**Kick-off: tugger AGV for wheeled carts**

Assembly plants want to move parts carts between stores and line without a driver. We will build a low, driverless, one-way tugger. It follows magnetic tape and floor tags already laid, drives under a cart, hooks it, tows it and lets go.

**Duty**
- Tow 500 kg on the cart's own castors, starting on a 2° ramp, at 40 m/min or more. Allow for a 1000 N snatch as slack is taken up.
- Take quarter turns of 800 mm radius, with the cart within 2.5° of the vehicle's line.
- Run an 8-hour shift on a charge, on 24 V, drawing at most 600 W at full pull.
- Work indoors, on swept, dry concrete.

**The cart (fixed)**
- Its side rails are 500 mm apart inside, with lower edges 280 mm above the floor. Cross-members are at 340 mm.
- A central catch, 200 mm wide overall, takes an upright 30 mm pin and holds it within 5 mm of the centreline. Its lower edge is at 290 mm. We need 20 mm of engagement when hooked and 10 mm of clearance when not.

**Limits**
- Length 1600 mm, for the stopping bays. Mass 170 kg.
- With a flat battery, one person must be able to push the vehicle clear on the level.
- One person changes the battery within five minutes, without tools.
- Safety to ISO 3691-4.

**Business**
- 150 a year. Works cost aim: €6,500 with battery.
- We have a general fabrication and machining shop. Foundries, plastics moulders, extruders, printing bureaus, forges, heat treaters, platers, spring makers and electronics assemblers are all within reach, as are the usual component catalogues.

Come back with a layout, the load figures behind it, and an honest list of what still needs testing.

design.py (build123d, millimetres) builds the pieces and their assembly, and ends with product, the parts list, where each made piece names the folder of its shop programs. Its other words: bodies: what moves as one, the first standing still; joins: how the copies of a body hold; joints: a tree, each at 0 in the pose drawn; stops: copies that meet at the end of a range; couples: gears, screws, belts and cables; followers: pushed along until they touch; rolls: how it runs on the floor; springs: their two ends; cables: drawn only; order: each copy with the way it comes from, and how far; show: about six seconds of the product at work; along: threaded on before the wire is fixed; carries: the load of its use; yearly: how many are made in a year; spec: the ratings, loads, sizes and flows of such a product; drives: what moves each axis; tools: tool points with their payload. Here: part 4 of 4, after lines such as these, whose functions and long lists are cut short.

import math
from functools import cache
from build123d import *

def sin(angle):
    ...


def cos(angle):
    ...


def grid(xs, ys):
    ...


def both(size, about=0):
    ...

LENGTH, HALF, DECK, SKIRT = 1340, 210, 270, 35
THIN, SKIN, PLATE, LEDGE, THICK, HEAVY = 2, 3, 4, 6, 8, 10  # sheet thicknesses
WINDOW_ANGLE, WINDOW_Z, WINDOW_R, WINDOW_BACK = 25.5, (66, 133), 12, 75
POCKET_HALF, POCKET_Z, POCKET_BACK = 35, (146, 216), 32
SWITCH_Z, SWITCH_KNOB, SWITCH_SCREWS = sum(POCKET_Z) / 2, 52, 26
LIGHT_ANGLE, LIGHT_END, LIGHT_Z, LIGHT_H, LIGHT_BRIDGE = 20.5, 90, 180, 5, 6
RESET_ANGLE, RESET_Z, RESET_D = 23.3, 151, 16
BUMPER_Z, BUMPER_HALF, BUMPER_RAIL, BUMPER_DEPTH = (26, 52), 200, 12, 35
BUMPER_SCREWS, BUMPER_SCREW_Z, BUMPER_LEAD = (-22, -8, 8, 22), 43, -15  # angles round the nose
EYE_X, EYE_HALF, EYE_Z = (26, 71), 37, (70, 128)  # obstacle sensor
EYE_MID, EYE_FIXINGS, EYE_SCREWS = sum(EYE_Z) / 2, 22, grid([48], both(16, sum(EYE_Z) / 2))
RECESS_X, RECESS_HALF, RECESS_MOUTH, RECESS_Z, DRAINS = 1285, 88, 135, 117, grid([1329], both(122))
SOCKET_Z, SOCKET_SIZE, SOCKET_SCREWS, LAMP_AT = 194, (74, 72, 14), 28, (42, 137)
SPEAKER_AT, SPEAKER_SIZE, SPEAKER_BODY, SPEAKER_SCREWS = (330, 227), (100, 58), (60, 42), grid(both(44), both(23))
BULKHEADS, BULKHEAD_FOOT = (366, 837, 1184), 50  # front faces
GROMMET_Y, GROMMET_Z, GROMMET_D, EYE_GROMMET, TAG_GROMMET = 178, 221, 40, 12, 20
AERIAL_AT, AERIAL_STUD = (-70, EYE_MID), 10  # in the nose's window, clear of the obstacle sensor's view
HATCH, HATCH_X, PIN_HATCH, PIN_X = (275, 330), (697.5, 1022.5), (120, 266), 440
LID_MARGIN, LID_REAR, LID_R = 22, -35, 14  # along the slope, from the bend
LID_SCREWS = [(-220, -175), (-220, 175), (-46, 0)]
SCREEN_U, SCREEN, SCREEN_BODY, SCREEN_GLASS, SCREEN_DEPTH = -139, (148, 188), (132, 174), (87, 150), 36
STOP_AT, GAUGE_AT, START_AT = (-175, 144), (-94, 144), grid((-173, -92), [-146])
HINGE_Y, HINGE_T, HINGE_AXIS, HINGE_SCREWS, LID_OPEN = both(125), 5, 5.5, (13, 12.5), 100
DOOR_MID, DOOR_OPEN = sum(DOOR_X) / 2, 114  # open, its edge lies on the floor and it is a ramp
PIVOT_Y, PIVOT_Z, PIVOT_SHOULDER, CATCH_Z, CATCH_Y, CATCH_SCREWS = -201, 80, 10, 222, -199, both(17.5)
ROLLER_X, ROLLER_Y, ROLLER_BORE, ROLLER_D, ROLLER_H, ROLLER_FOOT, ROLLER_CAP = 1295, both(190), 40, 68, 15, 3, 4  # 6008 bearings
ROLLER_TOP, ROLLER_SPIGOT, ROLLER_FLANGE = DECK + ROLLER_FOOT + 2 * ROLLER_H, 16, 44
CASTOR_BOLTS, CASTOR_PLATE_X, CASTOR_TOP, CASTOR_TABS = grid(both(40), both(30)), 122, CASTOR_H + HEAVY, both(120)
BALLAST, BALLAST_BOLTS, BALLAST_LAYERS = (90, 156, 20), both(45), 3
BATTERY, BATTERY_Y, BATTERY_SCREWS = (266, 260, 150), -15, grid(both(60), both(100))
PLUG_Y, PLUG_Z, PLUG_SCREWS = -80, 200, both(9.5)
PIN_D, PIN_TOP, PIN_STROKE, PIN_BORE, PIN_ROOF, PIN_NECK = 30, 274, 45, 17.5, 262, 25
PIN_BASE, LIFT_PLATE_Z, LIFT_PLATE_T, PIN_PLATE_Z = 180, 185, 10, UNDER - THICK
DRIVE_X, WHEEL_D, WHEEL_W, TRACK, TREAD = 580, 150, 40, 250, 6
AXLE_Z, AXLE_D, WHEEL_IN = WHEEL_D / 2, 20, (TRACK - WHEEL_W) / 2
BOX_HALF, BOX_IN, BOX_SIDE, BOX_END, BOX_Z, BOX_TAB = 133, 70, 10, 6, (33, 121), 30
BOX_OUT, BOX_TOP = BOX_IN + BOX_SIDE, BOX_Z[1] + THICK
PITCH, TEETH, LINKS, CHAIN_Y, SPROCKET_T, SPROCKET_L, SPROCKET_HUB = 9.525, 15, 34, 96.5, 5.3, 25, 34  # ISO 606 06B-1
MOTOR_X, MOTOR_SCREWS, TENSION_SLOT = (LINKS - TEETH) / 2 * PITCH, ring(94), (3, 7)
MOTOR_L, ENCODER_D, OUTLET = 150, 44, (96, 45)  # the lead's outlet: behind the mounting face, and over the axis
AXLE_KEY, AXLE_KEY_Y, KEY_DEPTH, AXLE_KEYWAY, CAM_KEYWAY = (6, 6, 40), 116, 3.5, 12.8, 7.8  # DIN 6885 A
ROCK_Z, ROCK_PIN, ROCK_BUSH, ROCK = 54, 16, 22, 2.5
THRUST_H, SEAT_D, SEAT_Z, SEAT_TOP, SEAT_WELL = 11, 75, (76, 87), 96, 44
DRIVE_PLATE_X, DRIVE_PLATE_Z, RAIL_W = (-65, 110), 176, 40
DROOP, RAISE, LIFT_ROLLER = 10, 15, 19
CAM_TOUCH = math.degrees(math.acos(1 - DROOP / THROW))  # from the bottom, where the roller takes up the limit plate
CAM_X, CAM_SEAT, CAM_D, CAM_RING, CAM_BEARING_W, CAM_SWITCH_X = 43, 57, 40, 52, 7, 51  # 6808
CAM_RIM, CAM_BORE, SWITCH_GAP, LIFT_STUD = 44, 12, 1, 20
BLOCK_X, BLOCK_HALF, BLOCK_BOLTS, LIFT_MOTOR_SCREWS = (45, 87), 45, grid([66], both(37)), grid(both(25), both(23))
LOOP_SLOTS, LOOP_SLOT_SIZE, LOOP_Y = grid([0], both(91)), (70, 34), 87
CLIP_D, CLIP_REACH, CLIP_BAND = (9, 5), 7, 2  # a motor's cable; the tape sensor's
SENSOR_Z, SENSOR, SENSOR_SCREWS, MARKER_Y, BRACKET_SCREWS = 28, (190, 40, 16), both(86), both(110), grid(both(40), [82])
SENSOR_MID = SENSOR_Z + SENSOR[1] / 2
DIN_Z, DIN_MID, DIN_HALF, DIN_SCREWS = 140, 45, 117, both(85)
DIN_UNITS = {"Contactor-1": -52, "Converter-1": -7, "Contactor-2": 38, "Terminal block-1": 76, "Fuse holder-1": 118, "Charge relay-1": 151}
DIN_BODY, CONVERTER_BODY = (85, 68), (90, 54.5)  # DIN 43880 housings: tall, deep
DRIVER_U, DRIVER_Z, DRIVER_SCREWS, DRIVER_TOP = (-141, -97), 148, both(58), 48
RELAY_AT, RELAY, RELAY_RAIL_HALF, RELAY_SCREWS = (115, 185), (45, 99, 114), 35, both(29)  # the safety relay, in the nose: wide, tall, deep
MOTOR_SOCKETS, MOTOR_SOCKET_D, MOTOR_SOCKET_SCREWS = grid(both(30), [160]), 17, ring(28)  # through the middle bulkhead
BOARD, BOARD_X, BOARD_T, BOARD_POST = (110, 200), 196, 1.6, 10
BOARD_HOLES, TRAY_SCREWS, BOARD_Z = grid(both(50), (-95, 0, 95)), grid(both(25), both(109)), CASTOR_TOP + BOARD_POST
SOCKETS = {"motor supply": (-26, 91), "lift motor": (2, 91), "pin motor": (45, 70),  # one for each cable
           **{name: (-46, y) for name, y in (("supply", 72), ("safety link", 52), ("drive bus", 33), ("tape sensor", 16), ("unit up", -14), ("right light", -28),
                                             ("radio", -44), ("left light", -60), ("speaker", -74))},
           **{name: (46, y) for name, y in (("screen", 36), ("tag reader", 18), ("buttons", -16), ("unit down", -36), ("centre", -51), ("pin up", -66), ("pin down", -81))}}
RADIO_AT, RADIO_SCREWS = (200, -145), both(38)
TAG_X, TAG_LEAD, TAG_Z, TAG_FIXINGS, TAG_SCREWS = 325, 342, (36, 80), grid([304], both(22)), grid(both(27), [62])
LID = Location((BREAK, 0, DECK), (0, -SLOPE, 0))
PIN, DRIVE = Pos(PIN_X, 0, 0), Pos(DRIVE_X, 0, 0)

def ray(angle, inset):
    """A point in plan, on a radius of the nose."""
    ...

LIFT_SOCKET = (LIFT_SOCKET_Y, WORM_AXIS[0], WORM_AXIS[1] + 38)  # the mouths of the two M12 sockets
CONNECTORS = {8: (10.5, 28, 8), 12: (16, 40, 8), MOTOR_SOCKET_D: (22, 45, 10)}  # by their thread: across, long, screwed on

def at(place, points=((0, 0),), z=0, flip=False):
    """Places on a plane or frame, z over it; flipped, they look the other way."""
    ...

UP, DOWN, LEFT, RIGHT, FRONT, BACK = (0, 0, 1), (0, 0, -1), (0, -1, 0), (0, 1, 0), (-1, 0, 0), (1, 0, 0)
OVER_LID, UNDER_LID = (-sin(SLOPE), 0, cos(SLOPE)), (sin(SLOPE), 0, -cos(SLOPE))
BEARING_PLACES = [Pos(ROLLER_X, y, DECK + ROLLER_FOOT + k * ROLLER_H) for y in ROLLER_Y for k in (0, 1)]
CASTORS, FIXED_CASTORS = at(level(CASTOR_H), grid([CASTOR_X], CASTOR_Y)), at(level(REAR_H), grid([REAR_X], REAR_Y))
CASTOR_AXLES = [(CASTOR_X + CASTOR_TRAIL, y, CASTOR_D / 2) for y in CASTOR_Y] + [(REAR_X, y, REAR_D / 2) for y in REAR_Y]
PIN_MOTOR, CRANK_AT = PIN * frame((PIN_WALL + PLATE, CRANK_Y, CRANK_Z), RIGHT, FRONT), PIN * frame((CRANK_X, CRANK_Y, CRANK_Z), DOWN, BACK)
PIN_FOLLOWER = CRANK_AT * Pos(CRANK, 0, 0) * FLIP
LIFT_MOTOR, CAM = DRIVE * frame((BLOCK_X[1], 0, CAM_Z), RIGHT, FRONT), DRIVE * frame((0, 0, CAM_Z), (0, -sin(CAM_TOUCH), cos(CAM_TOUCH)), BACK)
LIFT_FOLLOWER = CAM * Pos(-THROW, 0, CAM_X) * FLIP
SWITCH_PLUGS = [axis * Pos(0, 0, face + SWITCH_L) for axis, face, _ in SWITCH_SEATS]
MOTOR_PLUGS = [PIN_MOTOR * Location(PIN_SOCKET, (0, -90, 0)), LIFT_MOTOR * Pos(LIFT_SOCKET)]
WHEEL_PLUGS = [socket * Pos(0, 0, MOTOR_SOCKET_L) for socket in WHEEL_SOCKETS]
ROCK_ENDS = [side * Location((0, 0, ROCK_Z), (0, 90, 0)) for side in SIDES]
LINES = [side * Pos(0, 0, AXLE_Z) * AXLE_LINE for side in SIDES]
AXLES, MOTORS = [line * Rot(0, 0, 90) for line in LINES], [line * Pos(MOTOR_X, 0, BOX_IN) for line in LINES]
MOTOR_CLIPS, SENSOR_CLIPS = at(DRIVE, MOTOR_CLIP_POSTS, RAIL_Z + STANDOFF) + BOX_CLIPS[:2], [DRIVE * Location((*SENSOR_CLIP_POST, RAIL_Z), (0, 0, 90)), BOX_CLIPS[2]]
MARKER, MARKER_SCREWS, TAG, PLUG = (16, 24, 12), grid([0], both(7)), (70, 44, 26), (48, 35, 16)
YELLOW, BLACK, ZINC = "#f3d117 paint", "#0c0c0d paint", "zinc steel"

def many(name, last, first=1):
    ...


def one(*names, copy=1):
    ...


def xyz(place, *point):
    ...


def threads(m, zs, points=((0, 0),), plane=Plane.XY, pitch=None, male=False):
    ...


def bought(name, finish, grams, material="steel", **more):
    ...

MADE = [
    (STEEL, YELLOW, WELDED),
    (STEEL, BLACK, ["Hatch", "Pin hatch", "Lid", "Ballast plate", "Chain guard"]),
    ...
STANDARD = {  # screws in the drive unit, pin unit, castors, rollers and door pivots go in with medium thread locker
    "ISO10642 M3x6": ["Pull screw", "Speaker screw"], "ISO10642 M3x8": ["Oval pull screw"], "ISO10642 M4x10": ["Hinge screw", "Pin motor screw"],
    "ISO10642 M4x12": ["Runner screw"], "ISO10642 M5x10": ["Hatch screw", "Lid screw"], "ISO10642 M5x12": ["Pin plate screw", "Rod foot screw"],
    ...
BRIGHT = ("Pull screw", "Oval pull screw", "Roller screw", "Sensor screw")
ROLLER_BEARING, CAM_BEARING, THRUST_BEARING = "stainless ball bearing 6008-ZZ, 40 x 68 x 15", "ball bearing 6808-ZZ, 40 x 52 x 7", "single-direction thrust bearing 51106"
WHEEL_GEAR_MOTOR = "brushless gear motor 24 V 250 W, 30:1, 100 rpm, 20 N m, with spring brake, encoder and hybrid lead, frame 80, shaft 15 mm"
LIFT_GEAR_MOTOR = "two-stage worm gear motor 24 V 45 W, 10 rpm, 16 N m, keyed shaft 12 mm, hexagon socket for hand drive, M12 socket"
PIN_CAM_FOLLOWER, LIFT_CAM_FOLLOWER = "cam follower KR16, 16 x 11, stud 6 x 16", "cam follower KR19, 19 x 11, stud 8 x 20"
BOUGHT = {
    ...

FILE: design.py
    "Lift motor": bought(LIFT_GEAR_MOTOR, "dark grey paint", 1900,
                         threads=threads(5, (0, -12), LIFT_MOTOR_SCREWS) + threads(12, (LIFT_SOCKET[2], LIFT_SOCKET[2] - 10), [LIFT_SOCKET[:2]], pitch=1, male=True)),
    "Lift motor shaft": bought(LIFT_GEAR_MOTOR, "steel", 45),
    "Wheel motor": bought(WHEEL_GEAR_MOTOR, "dark grey paint", 3550, threads=threads(6, (0, -12), MOTOR_SCREWS)),
    "Wheel motor shaft": bought(WHEEL_GEAR_MOTOR, "steel", 70),
    "Pin follower stud": bought(PIN_CAM_FOLLOWER, "steel", 7, threads=threads(6, (-8, -16), male=True)),
    "Pin follower roller": bought(PIN_CAM_FOLLOWER, "steel", 12),
    "Lift follower stud": bought(LIFT_CAM_FOLLOWER, "steel", 13, threads=threads(8, (-LIFT_STUD / 2, -LIFT_STUD), male=True)),
    "Lift follower roller": bought(LIFT_CAM_FOLLOWER, "steel", 16),
    "Cam inner ring": bought(CAM_BEARING, "steel", 13),
    "Cam outer ring": bought(CAM_BEARING, "steel", 20),
    "Thrust lower race": bought(THRUST_BEARING, "steel", 43),
    "Thrust upper race": bought(THRUST_BEARING, "steel", 25),
    "Shaft washer": bought("shaft end washer 8.4 x 30 x 5", ZINC, 25),
    "Axle key": bought("parallel key DIN6885 A 6 x 6 x 40", "steel", 11),
    "Axle sprocket": bought("sprocket 06B-1, 15 teeth, bore 20, keyway 6", "blackened steel", 140, threads=threads(5, (SPROCKET_HUB / 2, AXLE_KEYWAY), [(0, SPROCKET_L / 2)], Plane.YZ)),
    "Motor sprocket": bought("sprocket 06B-1, 15 teeth, bore 15, keyway 5", "blackened steel", 168, threads=threads(5, (SPROCKET_HUB / 2, 9.8), [(0, SPROCKET_L / 2)], Plane.YZ)),
    "Chain": bought("roller chain 06B-1, simplex, 34 pitches", "steel", 133),
}
PIECES = {
    **{name: {"folder": name.lower().replace(" ", "_"), "material": material, "finish": finish} for material, finish, names in MADE for name in names},
    **{name: {"bought": size, **({"finish": "stainless steel"} if name in BRIGHT else {})} for size, names in STANDARD.items() for name in names},
    **BOUGHT,
}

# ---------------------------------------------------------------- how it holds together
HANDS, OUTWARD = {"right": 1, "left": 2}, {1: RIGHT, 2: LEFT}  # the copies of the two wheel lines
FLANKS = one("Left side", "Right side")
BULKHEAD_COPIES = one("Front bulkhead", "Middle bulkhead", "Tail bulkhead")
LEDGES = one("Lid frame") + many("Roller block", 2)
WELDS = [
    *grid(["Deck-1"], FLANKS + BULKHEAD_COPIES + LEDGES + many("Hatch ledge", 2) + one("Nose", "Tail plate", "Recess wall")),
    *grid(FLANKS, BULKHEAD_COPIES + one("Nose", "Tail plate", "Castor deck")),
    *[(side, f"{name}-{k}") for k, side in enumerate(FLANKS, 1) for name in ("Drive rail", "Wheel plate", "Pin ledge")],
    *grid(one("Nose", "Window wall"), many("Window shelf", 2)), *grid(one("Nose", "Switch pocket"), many("Pocket shelf", 2)),
    *grid(one("Recess floor"), one("Recess wall", "Tail plate")), *grid(many("Drive rail", 2), BULKHEAD_COPIES[:2]),
    *grid(one("Battery floor", "Door sill") + many("Hatch ledge", 2), BULKHEAD_COPIES[1:]),  # the floor from below, clear of the tray guides
    *zip(FLANKS, one("Door sill", "Battery floor")), *grid(many("Panel bar", 2), one("Battery floor", "Right side")),
    *grid(one("Front bulkhead"), one("Castor deck") + many("Pin ledge", 2)), *grid(one("Tail bulkhead"), many("Wheel plate", 2)),
    *grid(one("Door"), many("Door lug", 2)), ("Cup-1", "Mounting plate-1"), ("Swivel flag-1", "Limit plate-1"),
]
PRESSED = [
    *grid(one("Pin flange"), one("Pin bush", "Wiper case")), ("Tow pin-1", "Lift plate-1"), *grid(one("Guide sleeve"), many("Swivel bush", 2)), *grid(one("Cup"), many("Rock bush", 2)),
    *grid(one("Control tray"), many("Board standoff", 6)), *grid(one("Cam disc"), many("Cam inner ring", 2)),
    *[(f"Axle-{k}", ring) for k in (1, 2) for ring in many("Axle inner ring", 2 * k, 2 * k - 1)], ("Recess wall-1", "Charge lamp-1"), ("Main shaft-1", "Thrust lower race-1"),
]
JOINS = [
    *[[a, b, "weld"] for a, b in WELDS], *[[a, b, "press"] for a, b in PRESSED],
    *[[f"Tread-{k}", f"Wheel hub-{k}", "overmould"] for k in (1, 2)], *[[light, "Nose-1", "glue"] for light in many("Corner light", 2)], ["Battery gauge-1", "Lid-1", "snap"],
    ["Gauge glass-1", "Battery gauge-1", "glue"], ["Pin wiper-1", "Wiper case-1", "glue"],
    *[[unit, "DIN rail-1", "snap"] for unit in DIN_UNITS], ["Safety relay-1", "Relay rail-1", "snap"],
    *[[contacts, barrel, "clamp"] for contacts, barrel in zip(many("Contact block", 3), one("Stop barrel") + many("Start barrel", 2))],  # a sprung bayonet catch
]
BODIES = {
    "frame": ["Deck-1"],
    "lid": one("Lid", "Touchscreen", "Screen glass", "Battery gauge", "Gauge glass", "Stop disc", "Stop barrel", "Stop head", "Oval pull")
    + [copy for name, count in (("Hinge lid leaf", 2), ("Hinge screw", 4), ("Screen clip", 4), ("Clip screw", 4), ("Legend holder", 2), ("Start barrel", 2), ("Start cap", 2),
                                ("Button nut", 3), ("Contact block", 3), ("Oval pull screw", 2)) for copy in many(name, count)],
    **{f"lid screw {k}": [f"Lid screw-{k}"] for k in (1, 2, 3)},
    "door": one("Door") + many("Door lug", 2) + many("Pivot screw", 2) + ["Flush pull-3"] + many("Pull screw", 12, 9),
    "pin": one("Tow pin", "Lift plate", "Pin circlip"),
    "crank": one("Crank", "Pin motor shaft", "Crank set screw", "Pin follower stud", "Follower nut"),
    "crank roller": one("Pin follower roller"),
    "cam": one("Cam disc", "Lift motor shaft", "Cam circlip", "Lift follower stud") + many("Cam inner ring", 2),
    "cam roller": one("Lift follower roller"),
    "swivel": one("Main shaft", "Limit plate", "Swivel flag", "Shaft washer", "Shaft screw", "Thrust lower race"),
    "spring seat": one("Spring seat", "Thrust upper race"),
    "drive box": one("Mounting plate", "Cup", "Rock pin", "Sensor bar", "Tape sensor")
    + many("Motor cable clip", 4, 3) + many("Cable clip screw", 4, 3) + ["Sensor cable clip-2", "Cable clip screw-6"]
    + [copy for name, count in (("Rock bush", 2), ("Rock circlip", 2), ("Box side", 2), ("Box top screw", 8), ("Box end", 2), ("Box end screw", 8), ("Sensor bar screw", 2),
                                ("Tape sensor screw", 2), ("Marker sensor", 2), ("Marker screw", 4), ("Axle housing", 2), ("Housing screw", 8), ("Axle outer ring", 4),
                                ("Housing circlip", 2), ("Wheel motor", 2), ("Motor washer", 8), ("Motor screw", 8), ("Chain", 2), ("Long standoff", 8), ("Chain guard", 4),
                                ("Guard screw", 8), ("Wheel fence", 2)) for copy in many(name, count)],
    **{f"{hand} motor": one("Wheel motor shaft", "Motor sprocket", "Motor set screw", copy=k) for hand, k in HANDS.items()},
    **{f"{hand} wheel": one("Axle", "Bearing spacer", "Axle circlip", "Axle key", "Axle sprocket", "Axle set screw", "Wheel hub", "Tread", copy=k)
       + [f"Axle circlip-{k + 2}"] + many("Axle inner ring", 2 * k, 2 * k - 1) for hand, k in HANDS.items()},
    **{f"{name.lower()} {k}": [f"{name}-{k}"] for name in ("Castor fork", "Castor wheel", "Rear wheel") for k in (1, 2)},
    **{f"guide roller {k}": [f"Roller outer ring-{k}"] for k in (1, 2, 3, 4)},
}


# ---------------------------------------------------------------- how it moves
def joint(name, on, place, axis, kind="hinge", moves=None, **more):
    return {"name": name, "type": kind, "on": on, "moves": moves or name, "at": xyz(place), "axis": list(axis), **more}


UNSCREWED = 8 * 360
JOINTS = [
    joint("swivel", "frame", DRIVE * Pos(0, 0, DRIVE_PLATE_Z), UP, "turn-slide", range={"slide": [-DROOP, RAISE + 1], "turn": [-90, 90]}),
    # It rocks at any height, as the floor asks; on a level floor only the raised unit can
    joint("rock", "swivel", ROCK_ENDS[0], BACK, moves="drive box", range=[-ROCK, ROCK], after={"swivel.slide": RAISE}, holds_by="load"),
    joint("spring seat", "swivel", DRIVE * Pos(0, 0, SEAT_Z[0]), UP),
    *[joint(f"{hand} motor", "drive box", MOTORS[k - 1], LEFT) for hand, k in HANDS.items()],
    *[joint(f"{hand} wheel", "drive box", LINES[k - 1] * Pos(0, 0, TRACK / 2), LEFT) for hand, k in HANDS.items()],
    joint("cam", "frame", CAM * Pos(0, 0, CAM_SEAT), BACK, range=[-CAM_TOUCH, 180 - CAM_TOUCH]),
    joint("cam roller", "cam", LIFT_FOLLOWER, BACK),
    # The motor's park switch ends the upstroke, whether the pin has followed or waits under the cart; the pin's lower switch ends the downstroke.
    joint("crank", "frame", CRANK_AT, FRONT, range=[0, 180]),
    joint("crank roller", "crank", PIN_FOLLOWER, FRONT),
    joint("pin", "frame", PIN * Pos(0, 0, PIN_TOP), UP, "slide", range=[0, PIN_STROKE]),
    *[joint(f"castor fork {k}", "frame", CASTORS[k - 1], UP) for k in (1, 2)],
    *[joint(f"castor wheel {k}", f"castor fork {k}", Pos(CASTOR_AXLES[k - 1]), LEFT) for k in (1, 2)],
    *[joint(f"rear wheel {k}", "frame", Pos(CASTOR_AXLES[k + 1]), LEFT) for k in (1, 2)],
    *[joint(f"guide roller {k}", "frame", place, UP) for k, place in enumerate(BEARING_PLACES, 1)],
    joint("door", "frame", Pos(DOOR_MID, PIVOT_Y, PIVOT_Z), BACK, range=[0, DOOR_OPEN], holds_by=["Magnetic catch-1", "Door-1"]),
    *[joint(f"lid screw {k}", "frame", place, OVER_LID, "screw", pitch=0.8, range=[0, UNSCREWED], comes_out=True) for k, place in enumerate(at(LID, LID_SCREWS), 1)],
    joint("lid", "frame", LID * Pos(LID_REAR, 0, HINGE_AXIS), RIGHT, range=[0, LID_OPEN], after={f"lid screw {k}": UNSCREWED for k in (1, 2, 3)},
          holds_by=["Hinge fixed leaf-1", "Hinge lid leaf-1"]),
]
STOPS = [
    {"joint": name, "at": value, "between": pair} for name, value, pair in [
        ("swivel.turn", 90, ["Limit plate-1", "Stop post-1"]), ("swivel.turn", -90, ["Limit plate-1", "Stop post-2"]),
        ("swivel.slide", -DROOP, ["Limit plate-1", "Swivel bush-2"]), ("swivel.slide", RAISE + 1, ["Spring seat-1", "Swivel bush-1"]),
        ("rock", ROCK, ["Cup-1", "Spring seat-1"]), ("rock", -ROCK, ["Cup-1", "Spring seat-1"]), ("pin", PIN_STROKE, ["Lift plate-1", "Pin flange-1"]),
        ("door", 0, ["Door-1", "Magnetic catch-1"]), ("door", DOOR_OPEN, ["Door-1", "Tray guide-1"]),
        ("lid", 0, ["Lid-1", "Lid frame-1"]), ("lid", LID_OPEN, ["Hinge lid leaf-1", "Deck-1"]),
    ]
]


# ---------------------------------------------------------------- how it goes together
def put(copies, way=None, travel=60, **more):
    copies = [copies] if isinstance(copies, str) else copies
    return {"put": [c if c[0] == "@" or c[-1].isdigit() else f"{c}-1" for c in copies], **({"from": list(way), "travel": travel} if way else {}), **more}


def group(name, *steps):
    return {"group": name, "steps": list(steps)}


def outward(angle, sign=1):
    return (-sign * cos(angle), sign * sin(angle), 0)


def wheel_line(hand):
    k = HANDS[hand]
    out, inward, own = OUTWARD[k], OUTWARD[3 - k], lambda *names: one(*names, copy=k)
    four = lambda name: many(name, 4 * k, 4 * k - 3)
    bearing = lambda n: one("Axle inner ring", "Axle outer ring", copy=n)
    return [
        group(f"{hand} axle", put(own("Axle")), put(bearing(2 * k), inward), put(own("Bearing spacer"), inward), put(bearing(2 * k - 1), inward), put(own("Axle circlip"), inward)),
        group(f"{hand} tyre", put(own("Wheel hub")), put(own("Tread"), in_place="poured")),
        group(f"{hand} side", put(own("Box side")), put(own("Axle housing"), out), put(four("Housing screw"), out), put(f"@{hand} axle", out), put(own("Housing circlip"), out, 80),
              put(own("Axle key"), DOWN), put(own("Axle sprocket"), out), put(own("Axle set screw"), DOWN),
              put(own("Wheel motor", "Wheel motor shaft"), inward), put(four("Motor washer"), out), put(four("Motor screw"), out),
              put(own("Motor sprocket"), out), put(own("Motor set screw"), UP), put(own("Chain"), in_place="threaded"),
              put(four("Long standoff"), out), put(many("Chain guard", 2 * k, 2 * k - 1), out), put(four("Guard screw"), out),
              put(f"@{hand} tyre", out), put(f"Axle circlip-{k + 2}", out)),
    ]


BODY_ORDER = [
    group("inner frame", put("Middle bulkhead"), put(many("Drive rail", 2), FRONT, 20), put("Front bulkhead", FRONT, 20), put("Castor deck", FRONT, 20), put(many("Pin ledge", 2), BACK, 20),
          put(["Battery floor", "Door sill"], BACK, 20), put("Tail bulkhead", BACK, 20), put(many("Wheel plate", 2), BACK, 20), put(many("Panel bar", 2) + many("Hatch ledge", 2), UP, 20)),
    put("Deck"), put(LEDGES + one("Recess wall"), DOWN), put("Recess floor", DOWN, 200), put("@inner frame", DOWN, 240),
    put("Left side", LEFT, 100), put("Right side", RIGHT, 100), put("Tail plate", BACK),
    group("nose", put("Nose"), put("Window shelf-1", BACK, 120), put("Window wall", BACK, 120), put("Window shelf-2", BACK, 120),
          put("Pocket shelf-1", BACK, 120), put("Switch pocket", BACK, 120), put("Pocket shelf-2", BACK, 120)),
    put("@nose", DOWN, 260), put(many("Grommet", 4) + one("Sensor grommet"), FRONT, 20), put("Tag grommet", DOWN, 20),
]
FITTINGS_ORDER = [
    put("Corner light-1", outward(-50), 25), put("Corner light-2", outward(50), 25),
    *[step for k, angle in enumerate(both(RESET_ANGLE), 1) for step in (put(f"Reset button-{k}", outward(angle)), put(f"Reset nut-{k}", outward(angle, -1), 30))],
    put(["Main switch", "Main switch knob"], path=[[50, 0, 0], [0, 0, 120]]), put(many("Switch screw", 4), path=[[30, 0, 0], [0, 0, 120]]),
    group("obstacle sensor", put("Sensor cradle"), put("Obstacle sensor", FRONT), put(many("Sensor screw", 2), LEFT), put(many("Sensor screw", 4, 3), RIGHT)),
    put("@obstacle sensor", FRONT, 90), put(many("Cradle screw", 2), BACK, 20),
    put("Aerial", FRONT, 90), put("Aerial nut", BACK, 20),
    put(["Bumper rail", "Bumper edge"], FRONT), *[put(f"Bumper screw-{k}", outward(angle, -1), 20) for k, angle in enumerate(BUMPER_SCREWS, 1)],
    put(["Charging socket", "Charge lamp"], BACK, 100), put(many("Socket screw", 4), FRONT, 20), put("Speaker", LEFT), put(many("Speaker screw", 4), LEFT),
    put(many("Roller post", 2), UP), *[put([c for n in (k, k + 2) for c in one("Roller inner ring", "Roller outer ring", copy=n)], UP) for k in (1, 2)],
    put(many("Roller cap", 2), UP), put(many("Roller screw", 2), UP),
    group("tag reader", put("Tag bracket"), put("Tag reader", BACK), put(many("Tag reader screw", 2), BACK)), put("@tag reader", DOWN, 120), put(many("Tag bracket screw", 2), DOWN, 120),
    *[put(many("Ballast plate", 3 * k + 3, 3 * k + 1), DOWN, 120) for k in range(BALLAST_LAYERS)], *[put(many(name, 6), DOWN, 120) for name in ("Ballast washer", "Front ballast bolt")],
    *[put(one("Castor plate", "Castor fork", "Castor wheel", copy=k), DOWN, 120) for k in (1, 2)], *[put(one("Rear bracket", "Rear wheel", copy=k), DOWN, 120) for k in (1, 2)],
    *[put(many("Castor bolt", 8)[k::2], path=[[0, 0, -13], [0, y, 0], [0, 0, -130]]) for k, y in enumerate(both(10))], put(many("Castor bolt", 16, 9), DOWN, 140),
]
ELECTRICS_ORDER = [
    group("electrical plate", put("Electrical plate"), put("DIN rail", LEFT), put(many("Rail screw", 2), LEFT), put(list(DIN_UNITS), LEFT, 80),
          put(many("Motor driver", 2), LEFT, 80), put(many("Driver screw", 4), LEFT, 80)),
    put("@electrical plate", LEFT, 430), put(many("Panel screw", 4), LEFT, 430),
    put(many("Wheel motor socket", 2), FRONT, 20), put(many("Motor socket screw", 8), FRONT, 30),
    group("controller", put("Control tray"), put(many("Board standoff", 6), DOWN, 20), put("Controller board", UP), put(many("Board screw", 6), UP)),
    put("@controller", path=[[0, 0, 30], [-25, 0, 0], [0, 0, 140]]), put("Radio", UP, 160), put(many("Tray screw", 6), UP, 160),
    *[put(copies, path=[[-15, 0, 0], [0, 0, 12], [-115, 0, 0], [0, 0, 130]]) for copies in ("Relay rail", many("Rail screw", 4, 3), "Safety relay")],
    put("Magnetic catch-1", BACK, 30), put(many("Catch screw", 2), BACK, 20), put("Magnetic catch-2", FRONT, 30), put(many("Catch screw", 4, 3), FRONT, 20),
    put(many("Runner", 3), UP, 10), put(many("Runner screw", 9), UP, 40),
    *[put(f"Tray guide-{k}", path=[[x, 0, 0], [0, -360, 0]]) for k, x in ((1, 5), (2, -5))],
    group("plunger", put(["Stop plunger", "Stop plunger pin"]), put("Plunger nut", DOWN, 20)), group("tray stop", put("Tray lip"), put("@plunger", UP, 20)),
    *[put(lip, path=[[0, 0, 10], [x, 0, 0], [0, -360, 0]]) for lip, x in (("@tray stop", 30), ("Tray lip-2", -30))], put(many("Lip screw", 6), UP, 40),
    put(["Battery plug", "Battery socket"], FRONT, 30), put(many("Plug screw", 2), FRONT, 30),
]
DRIVE_ORDER = [
    *wheel_line("right"), *wheel_line("left"),
    group("cup", put("Mounting plate"), put("Cup", DOWN), put("Rock bush-1", path=[[-25, 0, 0], [0, 0, -40]]), put("Rock bush-2", path=[[25, 0, 0], [0, 0, -40]])),
    group("cam", put("Cam disc"), put(one("Cam inner ring", "Cam outer ring"), BACK), put("Cam spacer-1", BACK),
          put(one("Cam inner ring", "Cam outer ring", copy=2), BACK), put("Cam circlip", BACK)),
    group("cam block", put("Cam block"), put("@cam", BACK), put("Cam spacer-2", BACK), put(["Lift follower stud", "Lift follower roller"], FRONT), put(["Lift motor", "Lift motor shaft"], BACK),
          put(many("Lift motor screw", 4), FRONT), *[put(f"{name}-{k}", way) for k, way in ((3, LEFT), (4, RIGHT)) for name in ("End switch", "End switch nut", "Switch plug")]),
    group("drive plate", put("Drive plate"), put(many("Edge trim", 2), UP), put("Guide sleeve", DOWN), put(many("Sleeve screw", 6), DOWN), put("Swivel bush-1", DOWN), put("Swivel bush-2", UP),
          put("Switch bracket", UP), put(many("Switch bracket screw", 2), UP), *[put(f"{name}-5", LEFT) for name in ("End switch", "End switch nut", "Switch plug")],
          put("@cam block", UP), put(many("Stop post", 2), UP), put(many("Post bolt", 4), DOWN),
          put(many("Long standoff", 10, 9), UP), put(many("Motor cable clip", 2) + one("Sensor cable clip"), UP), put(many("Cable clip screw", 2) + ["Cable clip screw-5"], UP)),
    group("swivel", put("Main shaft"), put("@cup", UP, 220), put("Rock pin", BACK, 120), put("Rock circlip-1", BACK, 20), put("Rock circlip-2", FRONT, 20),
          put(["Thrust lower race", "Thrust upper race"], UP, 180), put("Spring seat", UP, 180)),
    group("limit plate", put("Limit plate"), put("Swivel flag", DOWN)),
    group("drive unit", put("@right side"), put("Box end-1", BACK), put(many("Box end screw", 4, 3), BACK), put("@left side", LEFT, 170), put(many("Box end screw", 2), BACK),
          put("Box end-2", FRONT), put(many("Box end screw", 8, 5), FRONT), put("@swivel", UP, 140), put(many("Wheel fence", 2), UP), put(many("Box top screw", 8), UP),
          put("Sensor bar", FRONT), put(many("Sensor bar screw", 2) + one("Tape sensor") + many("Marker sensor", 2), FRONT), put(many("Tape sensor screw", 2) + many("Marker screw", 4), FRONT),
          put(many("Motor cable clip", 4, 3) + ["Sensor cable clip-2"], UP), put(many("Cable clip screw", 4, 3) + ["Cable clip screw-6"], UP),
          # Two M8 x 200 studs with nuts draw the drive plate down on the spring, and come out again when the shaft screw is tight.
          put("Drive spring", UP, 180), put("@drive plate", UP, 140), put("@limit plate", UP), put("Shaft washer", UP), put("Shaft screw", UP)),
    put("@drive unit", DOWN, 270), put(many("Drive plate bolt", 6), DOWN, 160),
]
PIN_ORDER = [
    group("pin", put("Tow pin"), put("Lift plate", DOWN), put("Pin circlip", DOWN)),
    group("crank", put("Crank"), put(["Pin follower stud", "Pin follower roller"], FRONT), put("Follower nut", BACK)),
    group("pin guide", put("Pin plate"), put("Pin flange", UP, 100), put(many("Pin plate screw", 4), UP), put("Pin bush", UP), put(["Wiper case", "Pin wiper"], UP)),
    group("pin unit", put("Pin bracket"), put(["Pin motor", "Pin motor shaft"], BACK), put(many("Pin motor screw", 4), FRONT),
          put("Spring rod", UP, 90), put("Rod foot screw", DOWN), put("Pin spring", UP, 90), put("@pin", UP, 100), put("@crank", FRONT), put("Crank set screw", UP),
          put("@pin guide", UP, 110), put(many("Pin plate screw", 7, 5), UP), *[put(many(name, 2), LEFT) for name in ("End switch", "End switch nut", "Switch plug")]),
    put("@pin unit", path=[[0, 0, 13], [-10, 0, 0], [0, 0, 100]]), put(many("Pin plate bolt", 4), UP), put("Pin hatch", UP),
    put("Motor plug-1", path=[[0, -30, 0], [0, 0, -250]]), put(["Motor plug-2"] + many("Wheel motor plug", 2), path=[[-12, 0, 0], [0, 0, 130]]),
]
COVERS_ORDER = [
    group("battery", put("Battery tray"), put("Battery", UP), put(many("Battery screw", 4), DOWN)),
    put("@battery", LEFT, 400, aside={"Stop plunger pin-1": [0, 0, 5]}), put("Star knob", UP, 30),
    group("door", put("Door"), put(many("Door lug", 2), RIGHT), put("Flush pull-3", LEFT), put(many("Pull screw", 12, 9), LEFT)),
    put("@door", LEFT), put("Pivot screw-1", FRONT, 25), put("Pivot screw-2", BACK, 25),
    group("lid", put("Lid"), put(["Touchscreen", "Screen glass"], OVER_LID), put(many("Screen clip", 4), UNDER_LID), put(many("Clip screw", 4), UNDER_LID),
          put(["Battery gauge", "Gauge glass"], OVER_LID), put(one("Stop disc", "Oval pull") + many("Legend holder", 2), OVER_LID), put(many("Oval pull screw", 2), OVER_LID),
          put(["Stop barrel", "Stop head"], OVER_LID), *[put(one("Start barrel", "Start cap", copy=k), OVER_LID) for k in (1, 2)],
          put(many("Button nut", 3), UNDER_LID), put(many("Contact block", 3), UNDER_LID)),
    put("@lid", OVER_LID, 80), *[put(one("Hinge fixed leaf", "Hinge lid leaf", copy=k), OVER_LID) for k in (1, 2)], put(many("Hinge screw", 8) + many("Lid screw", 3), OVER_LID),
    put(many("Hatch", 2), UP), put(many("Flush pull", 2), UP), put(many("Pull screw", 8) + many("Hatch screw", 16), UP),
]

# ---------------------------------------------------------------- wiring
def cable(d, *corners, finish="black rubber"):
    """A cable round corners (x, y, z), bent at 3.3 diameters. A body's name among them says what carries the corners after it."""
    body, way = "frame", []
    for corner in corners:
        if isinstance(corner, str):
            body = corner
        else:
            way.append((body, Vector(corner)))
    runs = [(b - a).normalized() for (_, a), (_, b) in zip(way, way[1:])]
    through = [(*way[0], runs[0])]
    for (body, corner), before, after in zip(way[1:], runs, runs[1:]):
        tangent = 3.3 * d * math.tan(math.radians(before.get_angle(after) / 2))
        through += [(body, corner - before * tangent, before), (body, corner + after * tangent, after)]
    through.append((*way[-1], runs[-1]))
    return {"d": d, "finish": finish, "through": [[body, [round(v, 1) for v in point], [round(v, 3) for v in run]] for body, point, run in through]}


def spliced(first, second):
    """Two stretches as one cable, which hangs free between them."""
    return {**first, "through": first["through"] + second["through"]}


def drop(unit, y, z, aside=0):
    """From height z down into a terminal on top of a unit of the electrical plate; a number stands for a driver."""
    if unit in (0, 1):
        u, top = DRIVER_U[unit], DRIVER_Z + DRIVER_TOP
    else:
        u, top = DIN_UNITS[unit], DIN_Z + (CONVERTER_BODY if unit == "Converter-1" else DIN_BODY)[0] / 2
    return [(DOOR_MID + u + aside, y, z), (DOOR_MID + u + aside, y, top)]


def link(d, first, second, y, z, asides=(0, 0), **more):
    return cable(d, *drop(first, y, z, asides[0])[::-1], *drop(second, y, z, asides[1]), **more)


def plug(socket, z):
    """From a socket of the controller up to height z."""
    x, y = SOCKETS[socket]
    return [(BOARD_X + x, y, BOARD_Z + BOARD_T), (BOARD_X + x, y, z)]


def screwed_on(place, m, lead):
    """Straight into the tail of a round plug."""
    _, long, on = CONNECTORS[m]
    return [xyz(place, 0, 0, long - on + lead), xyz(place, 0, 0, long - on)]


def relay(column, z, lead=22):
    """Into a terminal in the front of the safety relay."""
    x, y = BULKHEADS[0] - RELAY[2], RELAY_AT[0] + 9 * column
    return [(x - lead, y, z), (x, y, z)]


LANE = [(-1, -11.5), (7, -10), (-8, -4), (0, -4), (8, -3), (-12, 3), (-6, 3), (0, 3), (6, 3), (-7, 9), (0, 9), (7, 9)]  # those that pass the hand drive lie under its key


def lane(side, slot, *xs):
    """Along a side wall through the grommets, in one of the places of their bore."""
    y, z = LANE[slot]
    return [(x, side * (GROMMET_Y + y), GROMMET_Z + z) for x in xs]


def tap(slot, unit, aside=0, y=None):
    """Out of the right lane and down into a unit of the electrical plate, straight or by way of y."""
    _, along, z = lane(1, slot, 0)[0]
    way = drop(unit, y or along, z, aside)
    return lane(1, slot, way[0][0] - 36) + way if y else way


def from_relay(d, slot, column, lead, *onward, **more):
    """From the safety relay into the right lane."""
    way = relay(column, lane(1, slot, 0)[0][2], lead)
    return cable(d, *way[::-1], *lane(1, slot, way[0][0]), *onward, **more)


def to_right_lane(socket, z, y, slot):
    """From the controller round the safety relay into the right lane."""
    return [*plug(socket, z), (185, y, z), (245, y, z), (292, y, lane(1, slot, 0)[0][2] + 6), *lane(1, slot, 345)]


def on_drive(*points, turn=0):
    return [xyz(DRIVE * Rot(0, 0, turn), *point) for point in points]


def motor_lead(turn, plug_place, *over_plate):
    """From a wheel motor through its clip, round the spring, up through a slot of the drive plate and to its plug."""
    low, clipped = AXLE_Z + OUTLET[1], BOX_TOP + CLIP_BAND + CLIP_D[0] / 2
    on_box = on_drive((MOTOR_X, BOX_IN - OUTLET[0], low), (MOTOR_X, -18, low), (MOTOR_X, 28, clipped), (52, 66, clipped), (-11, 65, clipped + 2), turn=turn)
    on_frame = [*on_drive((-59, -27, 150), (-30, -LOOP_Y, 166), turn=turn), *over_plate, *screwed_on(plug_place, MOTOR_SOCKET_D, 36)]
    return spliced(cable(CLIP_D[0], "drive box", *on_box, finish=ORANGE), cable(CLIP_D[0], *on_frame))


def under_lid(*points):
    return [xyz(LID, *point) for point in points]


# Rails: battery 25.6 V, 60 A (its own fuse and BMS) -> connector -> 40 A fuse -> main switch -> terminal block; the black lead returns from the terminal block.
#   Drive rail 24 V, 25 A: terminal block -> contactor 2 -> contactor 1, both poles of each in series -> the two motor drivers.
#   Small motors' rail 24 V, 9.5 A at most: terminal block (10 A fuse) -> output 4 of the safety relay -> the controller's H-bridges (pin 5.9 A, lift 3.6 A).
#   Control rail 24 V, 2 A of 2.5: terminal block (4 A fuse) -> converter -> safety relay, brakes, coils and controller; 5 V, 0.5 A is made on the controller.
#   Charging 29.2 V, 20 A: tail socket -> charge relay -> 30 A fuse -> battery, and back from the terminal block by a black lead of its own. Only the charger's
#     pilot contact closes that relay and lights the charge lamp, so the open socket is dead.
#   The gauge reads the battery's own voltage at the terminal block (1 A fuse).
# Stop circuit, all in wire and with no part for the controller:
#   Inputs of the safety relay: stop button, bumper, the obstacle sensor's inner zone (0.8 m; the train stops in 0.35 m, down a 2 degree ramp in 0.6), and a
#     mirror contact of the charge relay. The left nose button resets it, if the mirror contacts show both contactors open.
#   Outputs: 1, the two brakes' 24 V feed; 2, safe torque off of both drivers; 3, the two contactors; 4, the small motors' rail. A trip opens all four, so the
#     brakes close whatever the drivers and the bus do.
#   While the right nose button is held, output 4 alone closes, tripped or not: the pin goes down and the drive up, and the vehicle can be pushed.
# Wheel motors, their brakes and encoders: one driver each, by a 9 mm hybrid lead with a plug at the middle bulkhead.
# The swivel's three cables are clipped to the drive box and to the drive plate, and wind round the spring between the wheel fences, with slack for 90 degrees each way.
# Controller inputs: pin down and up, the crank's park switch, unit down and up, swivel centre (it zeroes the angle that the wheel encoders count), start, pause,
#   and from the safety relay safe, slow (the obstacle sensor's outer zone), release and charging.
# Three RS-485 buses: the two drivers; tape sensor (it feeds the marker sensors) and tag reader; touchscreen and radio. These four take 24 V by the same cable.
# Corner lights and sounder: low-side outputs of the controller.
RED, GREY, ORANGE = "red rubber", "grey rubber", "orange rubber"
BATTERY_FACE, PLUG_X, POLES = BATTERY_Y - BATTERY[1] / 2, BULKHEADS[2] - PLUG[2] / 2, ((-8, RED), (8, "black rubber"))
SENSOR_X, BAY_X = DRIVE_X - BOX_HALF - BOX_END - PLATE - SENSOR[2] / 2, BULKHEADS[1] + 36
(_, _, LEAD_Z), (_, LEAD_Y, _) = (xyz(clip, 0, CLIP_D[0] / 2 + CLIP_REACH, CLIP_D[0] / 2 + CLIP_BAND) for clip in MOTOR_CLIPS[:2])
(TAPE_X, _, TAPE_Z), (_, TAPE_Y, TAPE_LOW) = (xyz(clip, 0, CLIP_D[1] / 2 + CLIP_REACH, CLIP_D[1] / 2 + CLIP_BAND) for clip in SENSOR_CLIPS)
CABLES = [
    # Power
    *[cable(7, (1120, BATTERY_FACE, PLUG_Z + z), (1120, -170, PLUG_Z + z), (PLUG_X, -170, PLUG_Z + z), (PLUG_X, PLUG_Y - PLUG[0], PLUG_Z + z), finish=colour) for z, colour in POLES],
    *[cable(7, (PLUG_X, PLUG_Y + PLUG[0], PLUG_Z + z), (PLUG_X, 20, PLUG_Z + z), (PLUG_X, y, 217 + z), *drop(unit, y, 217 + z, -6), finish=colour)
      for (z, colour), (unit, y) in zip(POLES, (("Fuse holder-1", 143), ("Terminal block-1", 153)))],
    *[cable(7, (POCKET_BACK + PLATE + 42, 0, SWITCH_Z + z), (102, 0, SWITCH_Z + z), (102, y, SWITCH_Z + z), (170, y, SWITCH_Z + z), *lane(1, slot, 300), *tap(slot, unit), finish=RED)
      for slot, (y, z, unit) in enumerate(((177, -12, "Terminal block-1"), (185, 12, "Fuse holder-1")))],
    link(9, "Terminal block-1", "Contactor-2", 143, 214, (10, -12)), link(9, "Contactor-2", "Contactor-1", 154, 216, (4, 0)),
    link(8, "Contactor-1", 0, 145, 240, (12, 0)), link(8, "Contactor-1", 1, 145, 226, (0, -8)),
    link(5, "Terminal block-1", "Converter-1", 161, 203, (-14, 14)),
    from_relay(5, 3, 0, 26, *tap(3, "Converter-1", y=167)), cable(5, *plug("supply", 150), *relay(0, 150)),  # control rail
    from_relay(6, 4, -2, 34, *tap(4, "Terminal block-1", -8, 167)), cable(6, *plug("motor supply", 150), *relay(2, 150)),  # small motors' rail
    cable(9, (RECESS_X - 30, 0, SOCKET_Z), (1223, 0, SOCKET_Z), (1223, GROMMET_Y, GROMMET_Z), *drop("Charge relay-1", GROMMET_Y, GROMMET_Z), finish=ORANGE),
    link(5, "Charge relay-1", "Fuse holder-1", 160, 202, (3, 0), finish=ORANGE),
    cable(5, (RECESS_X - 30, 0, SOCKET_Z + 12), (1223, 0, SOCKET_Z + 12), (1223, GROMMET_Y - 4, GROMMET_Z + 11), (1170, GROMMET_Y - 4, GROMMET_Z + 11),
          (1140, 162, GROMMET_Z + 11), *drop("Terminal block-1", 161, GROMMET_Z + 11, 15)),  # charging return, 6 mm2
    cable(3, (RECESS_X - 14, *LAMP_AT), (RECESS_X - 26, *LAMP_AT), (RECESS_X - 26, LAMP_AT[0], SOCKET_Z), (RECESS_X - 26, 20, SOCKET_Z)),
    cable(3, "lid", *under_lid((*GAUGE_AT, -14), (*GAUGE_AT, -26), (-90, 100, -48), (-60, 45, -52)), "frame", (312, 45, 215), (312, 80, 248), (312, 176, 248), *lane(1, 7, 345),
          *tap(7, "Terminal block-1", 8, 167)),
    # Stop circuit
    cable(5, "lid", *under_lid((*STOP_AT, -45), (*STOP_AT, -63), (-90, 70, -62), (-60, 25, -66)), "frame", (300, 25, 190), (300, 72, 196), (215, 72, 196), *relay(0, 196, 37), finish=GREY),
    cable(4, (*ray(BUMPER_LEAD, 4), BUMPER_SCREW_Z), (*ray(BUMPER_LEAD, 96), BUMPER_SCREW_Z), (*ray(BUMPER_LEAD, 96), 150), (150, -40, 184), *relay(-2, 184)),
    cable(5, (EYE_X[1], 0, EYE_MID), (105, 0, EYE_MID), (112, 0, 142), (150, 25, 160), *relay(-1, 178), finish=GREY),
    *[cable(3, (*ray(angle, 26), RESET_Z), (*ray(angle, 60), RESET_Z), (122, ray(angle, 140)[1], RESET_Z), (125, y, 172), (150, y + 10, 184), *relay(column, 184))
      for angle, y, column in zip(both(RESET_ANGLE), (80, 110), (1, 2))],  # reset, release
    from_relay(6, 2, 1, 20, *tap(2, 0, -6), finish=GREY), link(6, 0, 1, 155, 218, (0, 0), finish=GREY),  # brake feed and safe torque off
    from_relay(5, 6, 2, 26, *tap(6, "Contactor-1", y=168), finish=GREY), link(4, "Contactor-1", "Contactor-2", 189, 200, finish=GREY),  # coils and mirror contacts
    from_relay(4, 8, -1, 34, *tap(8, "Charge relay-1", -4, 167), finish=GREY),  # charging interlock
    cable(5, *plug("safety link", 150), *relay(-2, 150), finish=GREY),
    # Motors
    motor_lead(0, WHEEL_PLUGS[0], (DRIVE_X + 85, -LOOP_Y, LEAD_Z), (745, -LOOP_Y, LEAD_Z)),
    motor_lead(180, WHEEL_PLUGS[1], (DRIVE_X - 62, LOOP_Y, 206), (DRIVE_X - 62, LEAD_Y, LEAD_Z), (640, LEAD_Y, LEAD_Z), (700, LEAD_Y, 194), (745, LEAD_Y, 194)),
    cable(9, (BULKHEADS[1] + PLATE + 1, *MOTOR_SOCKETS[1]), (BAY_X, *MOTOR_SOCKETS[1]), (BAY_X, 85, 230), *drop(0, 134, 230, 1.5), finish=ORANGE),

    cable(9, (BULKHEADS[1] + PLATE + 1, *MOTOR_SOCKETS[0]), (BAY_X, *MOTOR_SOCKETS[0]), (BAY_X, 50, 252), (BAY_X, 105, 252), *drop(1, 134, 252, 8), finish=ORANGE),
    cable(5, *to_right_lane("drive bus", 160, 143, 5), *tap(5, 0, 8), finish=GREY), link(5, 0, 1, 162, 214, (10, 8), finish=GREY),
    cable(6, *plug("pin motor", 160), (280, 40, 160), (290, -110, 170), *lane(-1, 3, 325, 489), *screwed_on(MOTOR_PLUGS[0], 12, 22)),
    cable(5, *to_right_lane("lift motor", 143, 161, 11), *lane(1, 11, 645), *screwed_on(MOTOR_PLUGS[1], 12, 22)),
    # Sensors
    *[cable(3, *plug(name, z), (300, y, lane(-1, slot, 0)[0][2] - 10), *lane(-1, slot, 345, xyz(SWITCH_PLUGS[k])[0]), *screwed_on(SWITCH_PLUGS[k], 8, 20), finish=GREY)
      for name, k, z, y, slot in (("pin down", 0, 145, -177, 0), ("pin up", 1, 148, -169, 9), ("centre", 4, 151, -176, 7), ("unit down", 2, 154, -184, 8))],
    cable(3, *to_right_lane("unit up", 172, 155, 10), *lane(1, 10, DRIVE_X + CAM_SWITCH_X), *screwed_on(SWITCH_PLUGS[3], 8, 20), finish=GREY),
    spliced(cable(CLIP_D[1], *to_right_lane("tape sensor", 166, 149, 9), *lane(1, 9, 400), (430, 158, 230), (490, 158, TAPE_Z + 6), (TAPE_X, 158, TAPE_Z), (TAPE_X, 97, TAPE_Z),
                  *on_drive((-24, 97, TAPE_Z + 1), (30, 97, 166), (72, 28, 154)), finish=GREY),
            cable(CLIP_D[1], "drive box", *on_drive((12, -73, 140), (-48, -75, 139), (-85, TAPE_Y, TAPE_LOW)), (SENSOR_X, TAPE_Y, TAPE_LOW), (SENSOR_X, TAPE_Y, SENSOR_Z + SENSOR[1]))),
    *[cable(3, "drive box", (SENSOR_X, y, SENSOR_MID + MARKER[1] / 2), (SENSOR_X, y, 82), (SENSOR_X, 0.7 * y, 82), (SENSOR_X, 0.7 * y, SENSOR_Z + SENSOR[1])) for y in MARKER_Y],
    cable(5, (TAG_LEAD, 0, TAG_Z[1]), (TAG_LEAD, 0, 146), *plug("tag reader", 146)[::-1], finish=GREY),
    # Lid, lights, radio and sounder
    cable(5, "lid", *under_lid((SCREEN_U, -50, -SCREEN_DEPTH), (SCREEN_U, -50, -56), (-70, -50, -56)), "frame", (335, -45, 205), (335, 0, 174), *plug("screen", 174)[::-1], finish=GREY),
    cable(4, "lid", *under_lid((*START_AT[0], -45), (*START_AT[0], -60), (*START_AT[1], -60), (*START_AT[1], -45))),
    cable(4, "lid", *under_lid((START_AT[1][0] + 9, START_AT[1][1], -45), (START_AT[1][0] + 9, START_AT[1][1], -62), (-60, -100, -56)), "frame", (300, -70, 205), (300, -45, 182),
          *plug("buttons", 182)[::-1], finish=GREY),
    *[cable(3, (*ray(angle, SKIN + 1), LIGHT_Z), (*ray(angle, 45), LIGHT_Z), (92, ray(angle, 120)[1], 160), (116, ray(angle, 200)[1], 142), *plug(name, 142)[::-1])
      for angle, name in zip(both(23), ("left light", "right light"))],
    cable(4, (*RADIO_AT, CASTOR_TOP + 22), (*RADIO_AT, 156), *plug("radio", 156)[::-1], finish=GREY),
    cable(3, (WINDOW_BACK + 12, *AERIAL_AT), (100, *AERIAL_AT), (100, AERIAL_AT[0], 135), (130, RADIO_AT[1], 160), (RADIO_AT[0] - 22, RADIO_AT[1], 160), (RADIO_AT[0] - 22, RADIO_AT[1], CASTOR_TOP + 30)),
    cable(3, (SPEAKER_AT[0] - SPEAKER_BODY[0] / 2, -201, SPEAKER_AT[1]), (280, -201, SPEAKER_AT[1]), (230, -198, 168), (150, -130, 168), *plug("speaker", 168)[::-1]),
]

# N on the pin: a 500 kg cart that starts on a 2 degree ramp (270 to climb and roll, 70 to gather speed), and a snatch when it takes up slack.
# With the vehicle's own mass the wheels then give 440 N, of the 515 N that their motors are rated for behind the chains.
DRAWBAR, JERK = 340, 1000

product = {
    "name": "Tunnel tugger AGV",
    "yearly": 150,
    "pieces": PIECES,
    "bodies": BODIES,
    "joins": JOINS,
    "joints": JOINTS,
    "stops": STOPS,
    "couples": [{"follows": f"{hand} motor", "drive": f"{hand} wheel", "between": one("Motor sprocket", "Axle sprocket", copy=k), "belt": f"Chain-{k}"} for hand, k in HANDS.items()],
    "followers": [
        {"joint": "pin", "between": ["Lift plate-1", "Pin follower roller-1"], "toward": 1},
        {"joint": "swivel.slide", "between": ["Limit plate-1", "Lift follower roller-1"], "toward": -1},
    ],
    "springs": [
        {"copy": "Pin spring-1", "from": ["frame", [PIN_X, 0, PIN_BASE]], "to": ["pin", [PIN_X, 0, PIN_ROOF]]},
        {"copy": "Drive spring-1", "from": ["spring seat", [DRIVE_X, 0, SEAT_Z[1]]], "to": ["frame", [DRIVE_X, 0, DRIVE_PLATE_Z - THICK]]},
    ],
    "drives": [
        *[{"joint": f"{hand} wheel", "by": one("Wheel motor", "Wheel motor shaft", copy=k), "rated": 20, "peak": 40, "speed": 600, "brake": True} for hand, k in HANDS.items()],
        {"joint": "crank", "by": one("Pin motor", "Pin motor shaft"), "rated": 9, "peak": 13, "speed": 180, "brake": True},
        {"joint": "cam", "by": one("Lift motor", "Lift motor shaft"), "rated": 16, "peak": 30, "speed": 60, "brake": True},
    ],
    "rolls": {"along": list(FRONT), "wheels": [*[[f"{hand} wheel", f"Tread-{k}"] for hand, k in HANDS.items()],
                                               *[[f"{name.lower()} {k}", f"{name}-{k}"] for name in ("Castor wheel", "Rear wheel") for k in (1, 2)]]},
    "cables": CABLES,
    "order": BODY_ORDER + FITTINGS_ORDER + ELECTRICS_ORDER + DRIVE_ORDER + PIN_ORDER + COVERS_ORDER,
    "show": [
        {"move": {"roll": 350}, "seconds": 1},
        {"move": {"crank": 180}, "seconds": 1},
        {"move": {"roll": 900}, "seconds": 1.2},
        *[{"move": {"swivel.turn": turn, "right wheel": turn * TRACK / WHEEL_D, "left wheel": -turn * TRACK / WHEEL_D}, "seconds": seconds} for turn, seconds in ((60, 0.6), (-60, 0.9), (0, 0.6))],
        {"move": {"crank": 0, "cam": 180 - CAM_TOUCH}, "seconds": 1.2},
    ],
    "carries": [{"on": ["Tow pin-1"], "newtons": DRAWBAR, "way": list(BACK)}],
    "tools": [{"on": "Tow pin-1", "at": [PIN_X, 0, PIN_TOP], "payload_kg": 0}],  # it tows 500 kg on the cart's own castors: the pin takes a pull and no weight
    "spec": {
        "grams": 130000,
        "size": [LENGTH + BUMPER_DEPTH, 2 * ROLLER_Y[1] + ROLLER_D, ROLLER_TOP + ROLLER_CAP],
        "volts": 24, "watts": 600, "run_hours": 8,  # 600 W at full pull; a shift's mean is 170 W
        "work": [{"drive": "crank", "by": "motor", "out": "pin", "travel": PIN_STROKE, "rated": 9000},
                 {"drive": "cam", "by": "motor", "out": "swivel.slide", "travel": RAISE, "rated": 16000}],
        "loads": [{"on": "Tow pin-1", "newtons": JERK, "way": list(FRONT), "at": [PIN_X, 0, PIN_TOP - 2]}],
    },
}
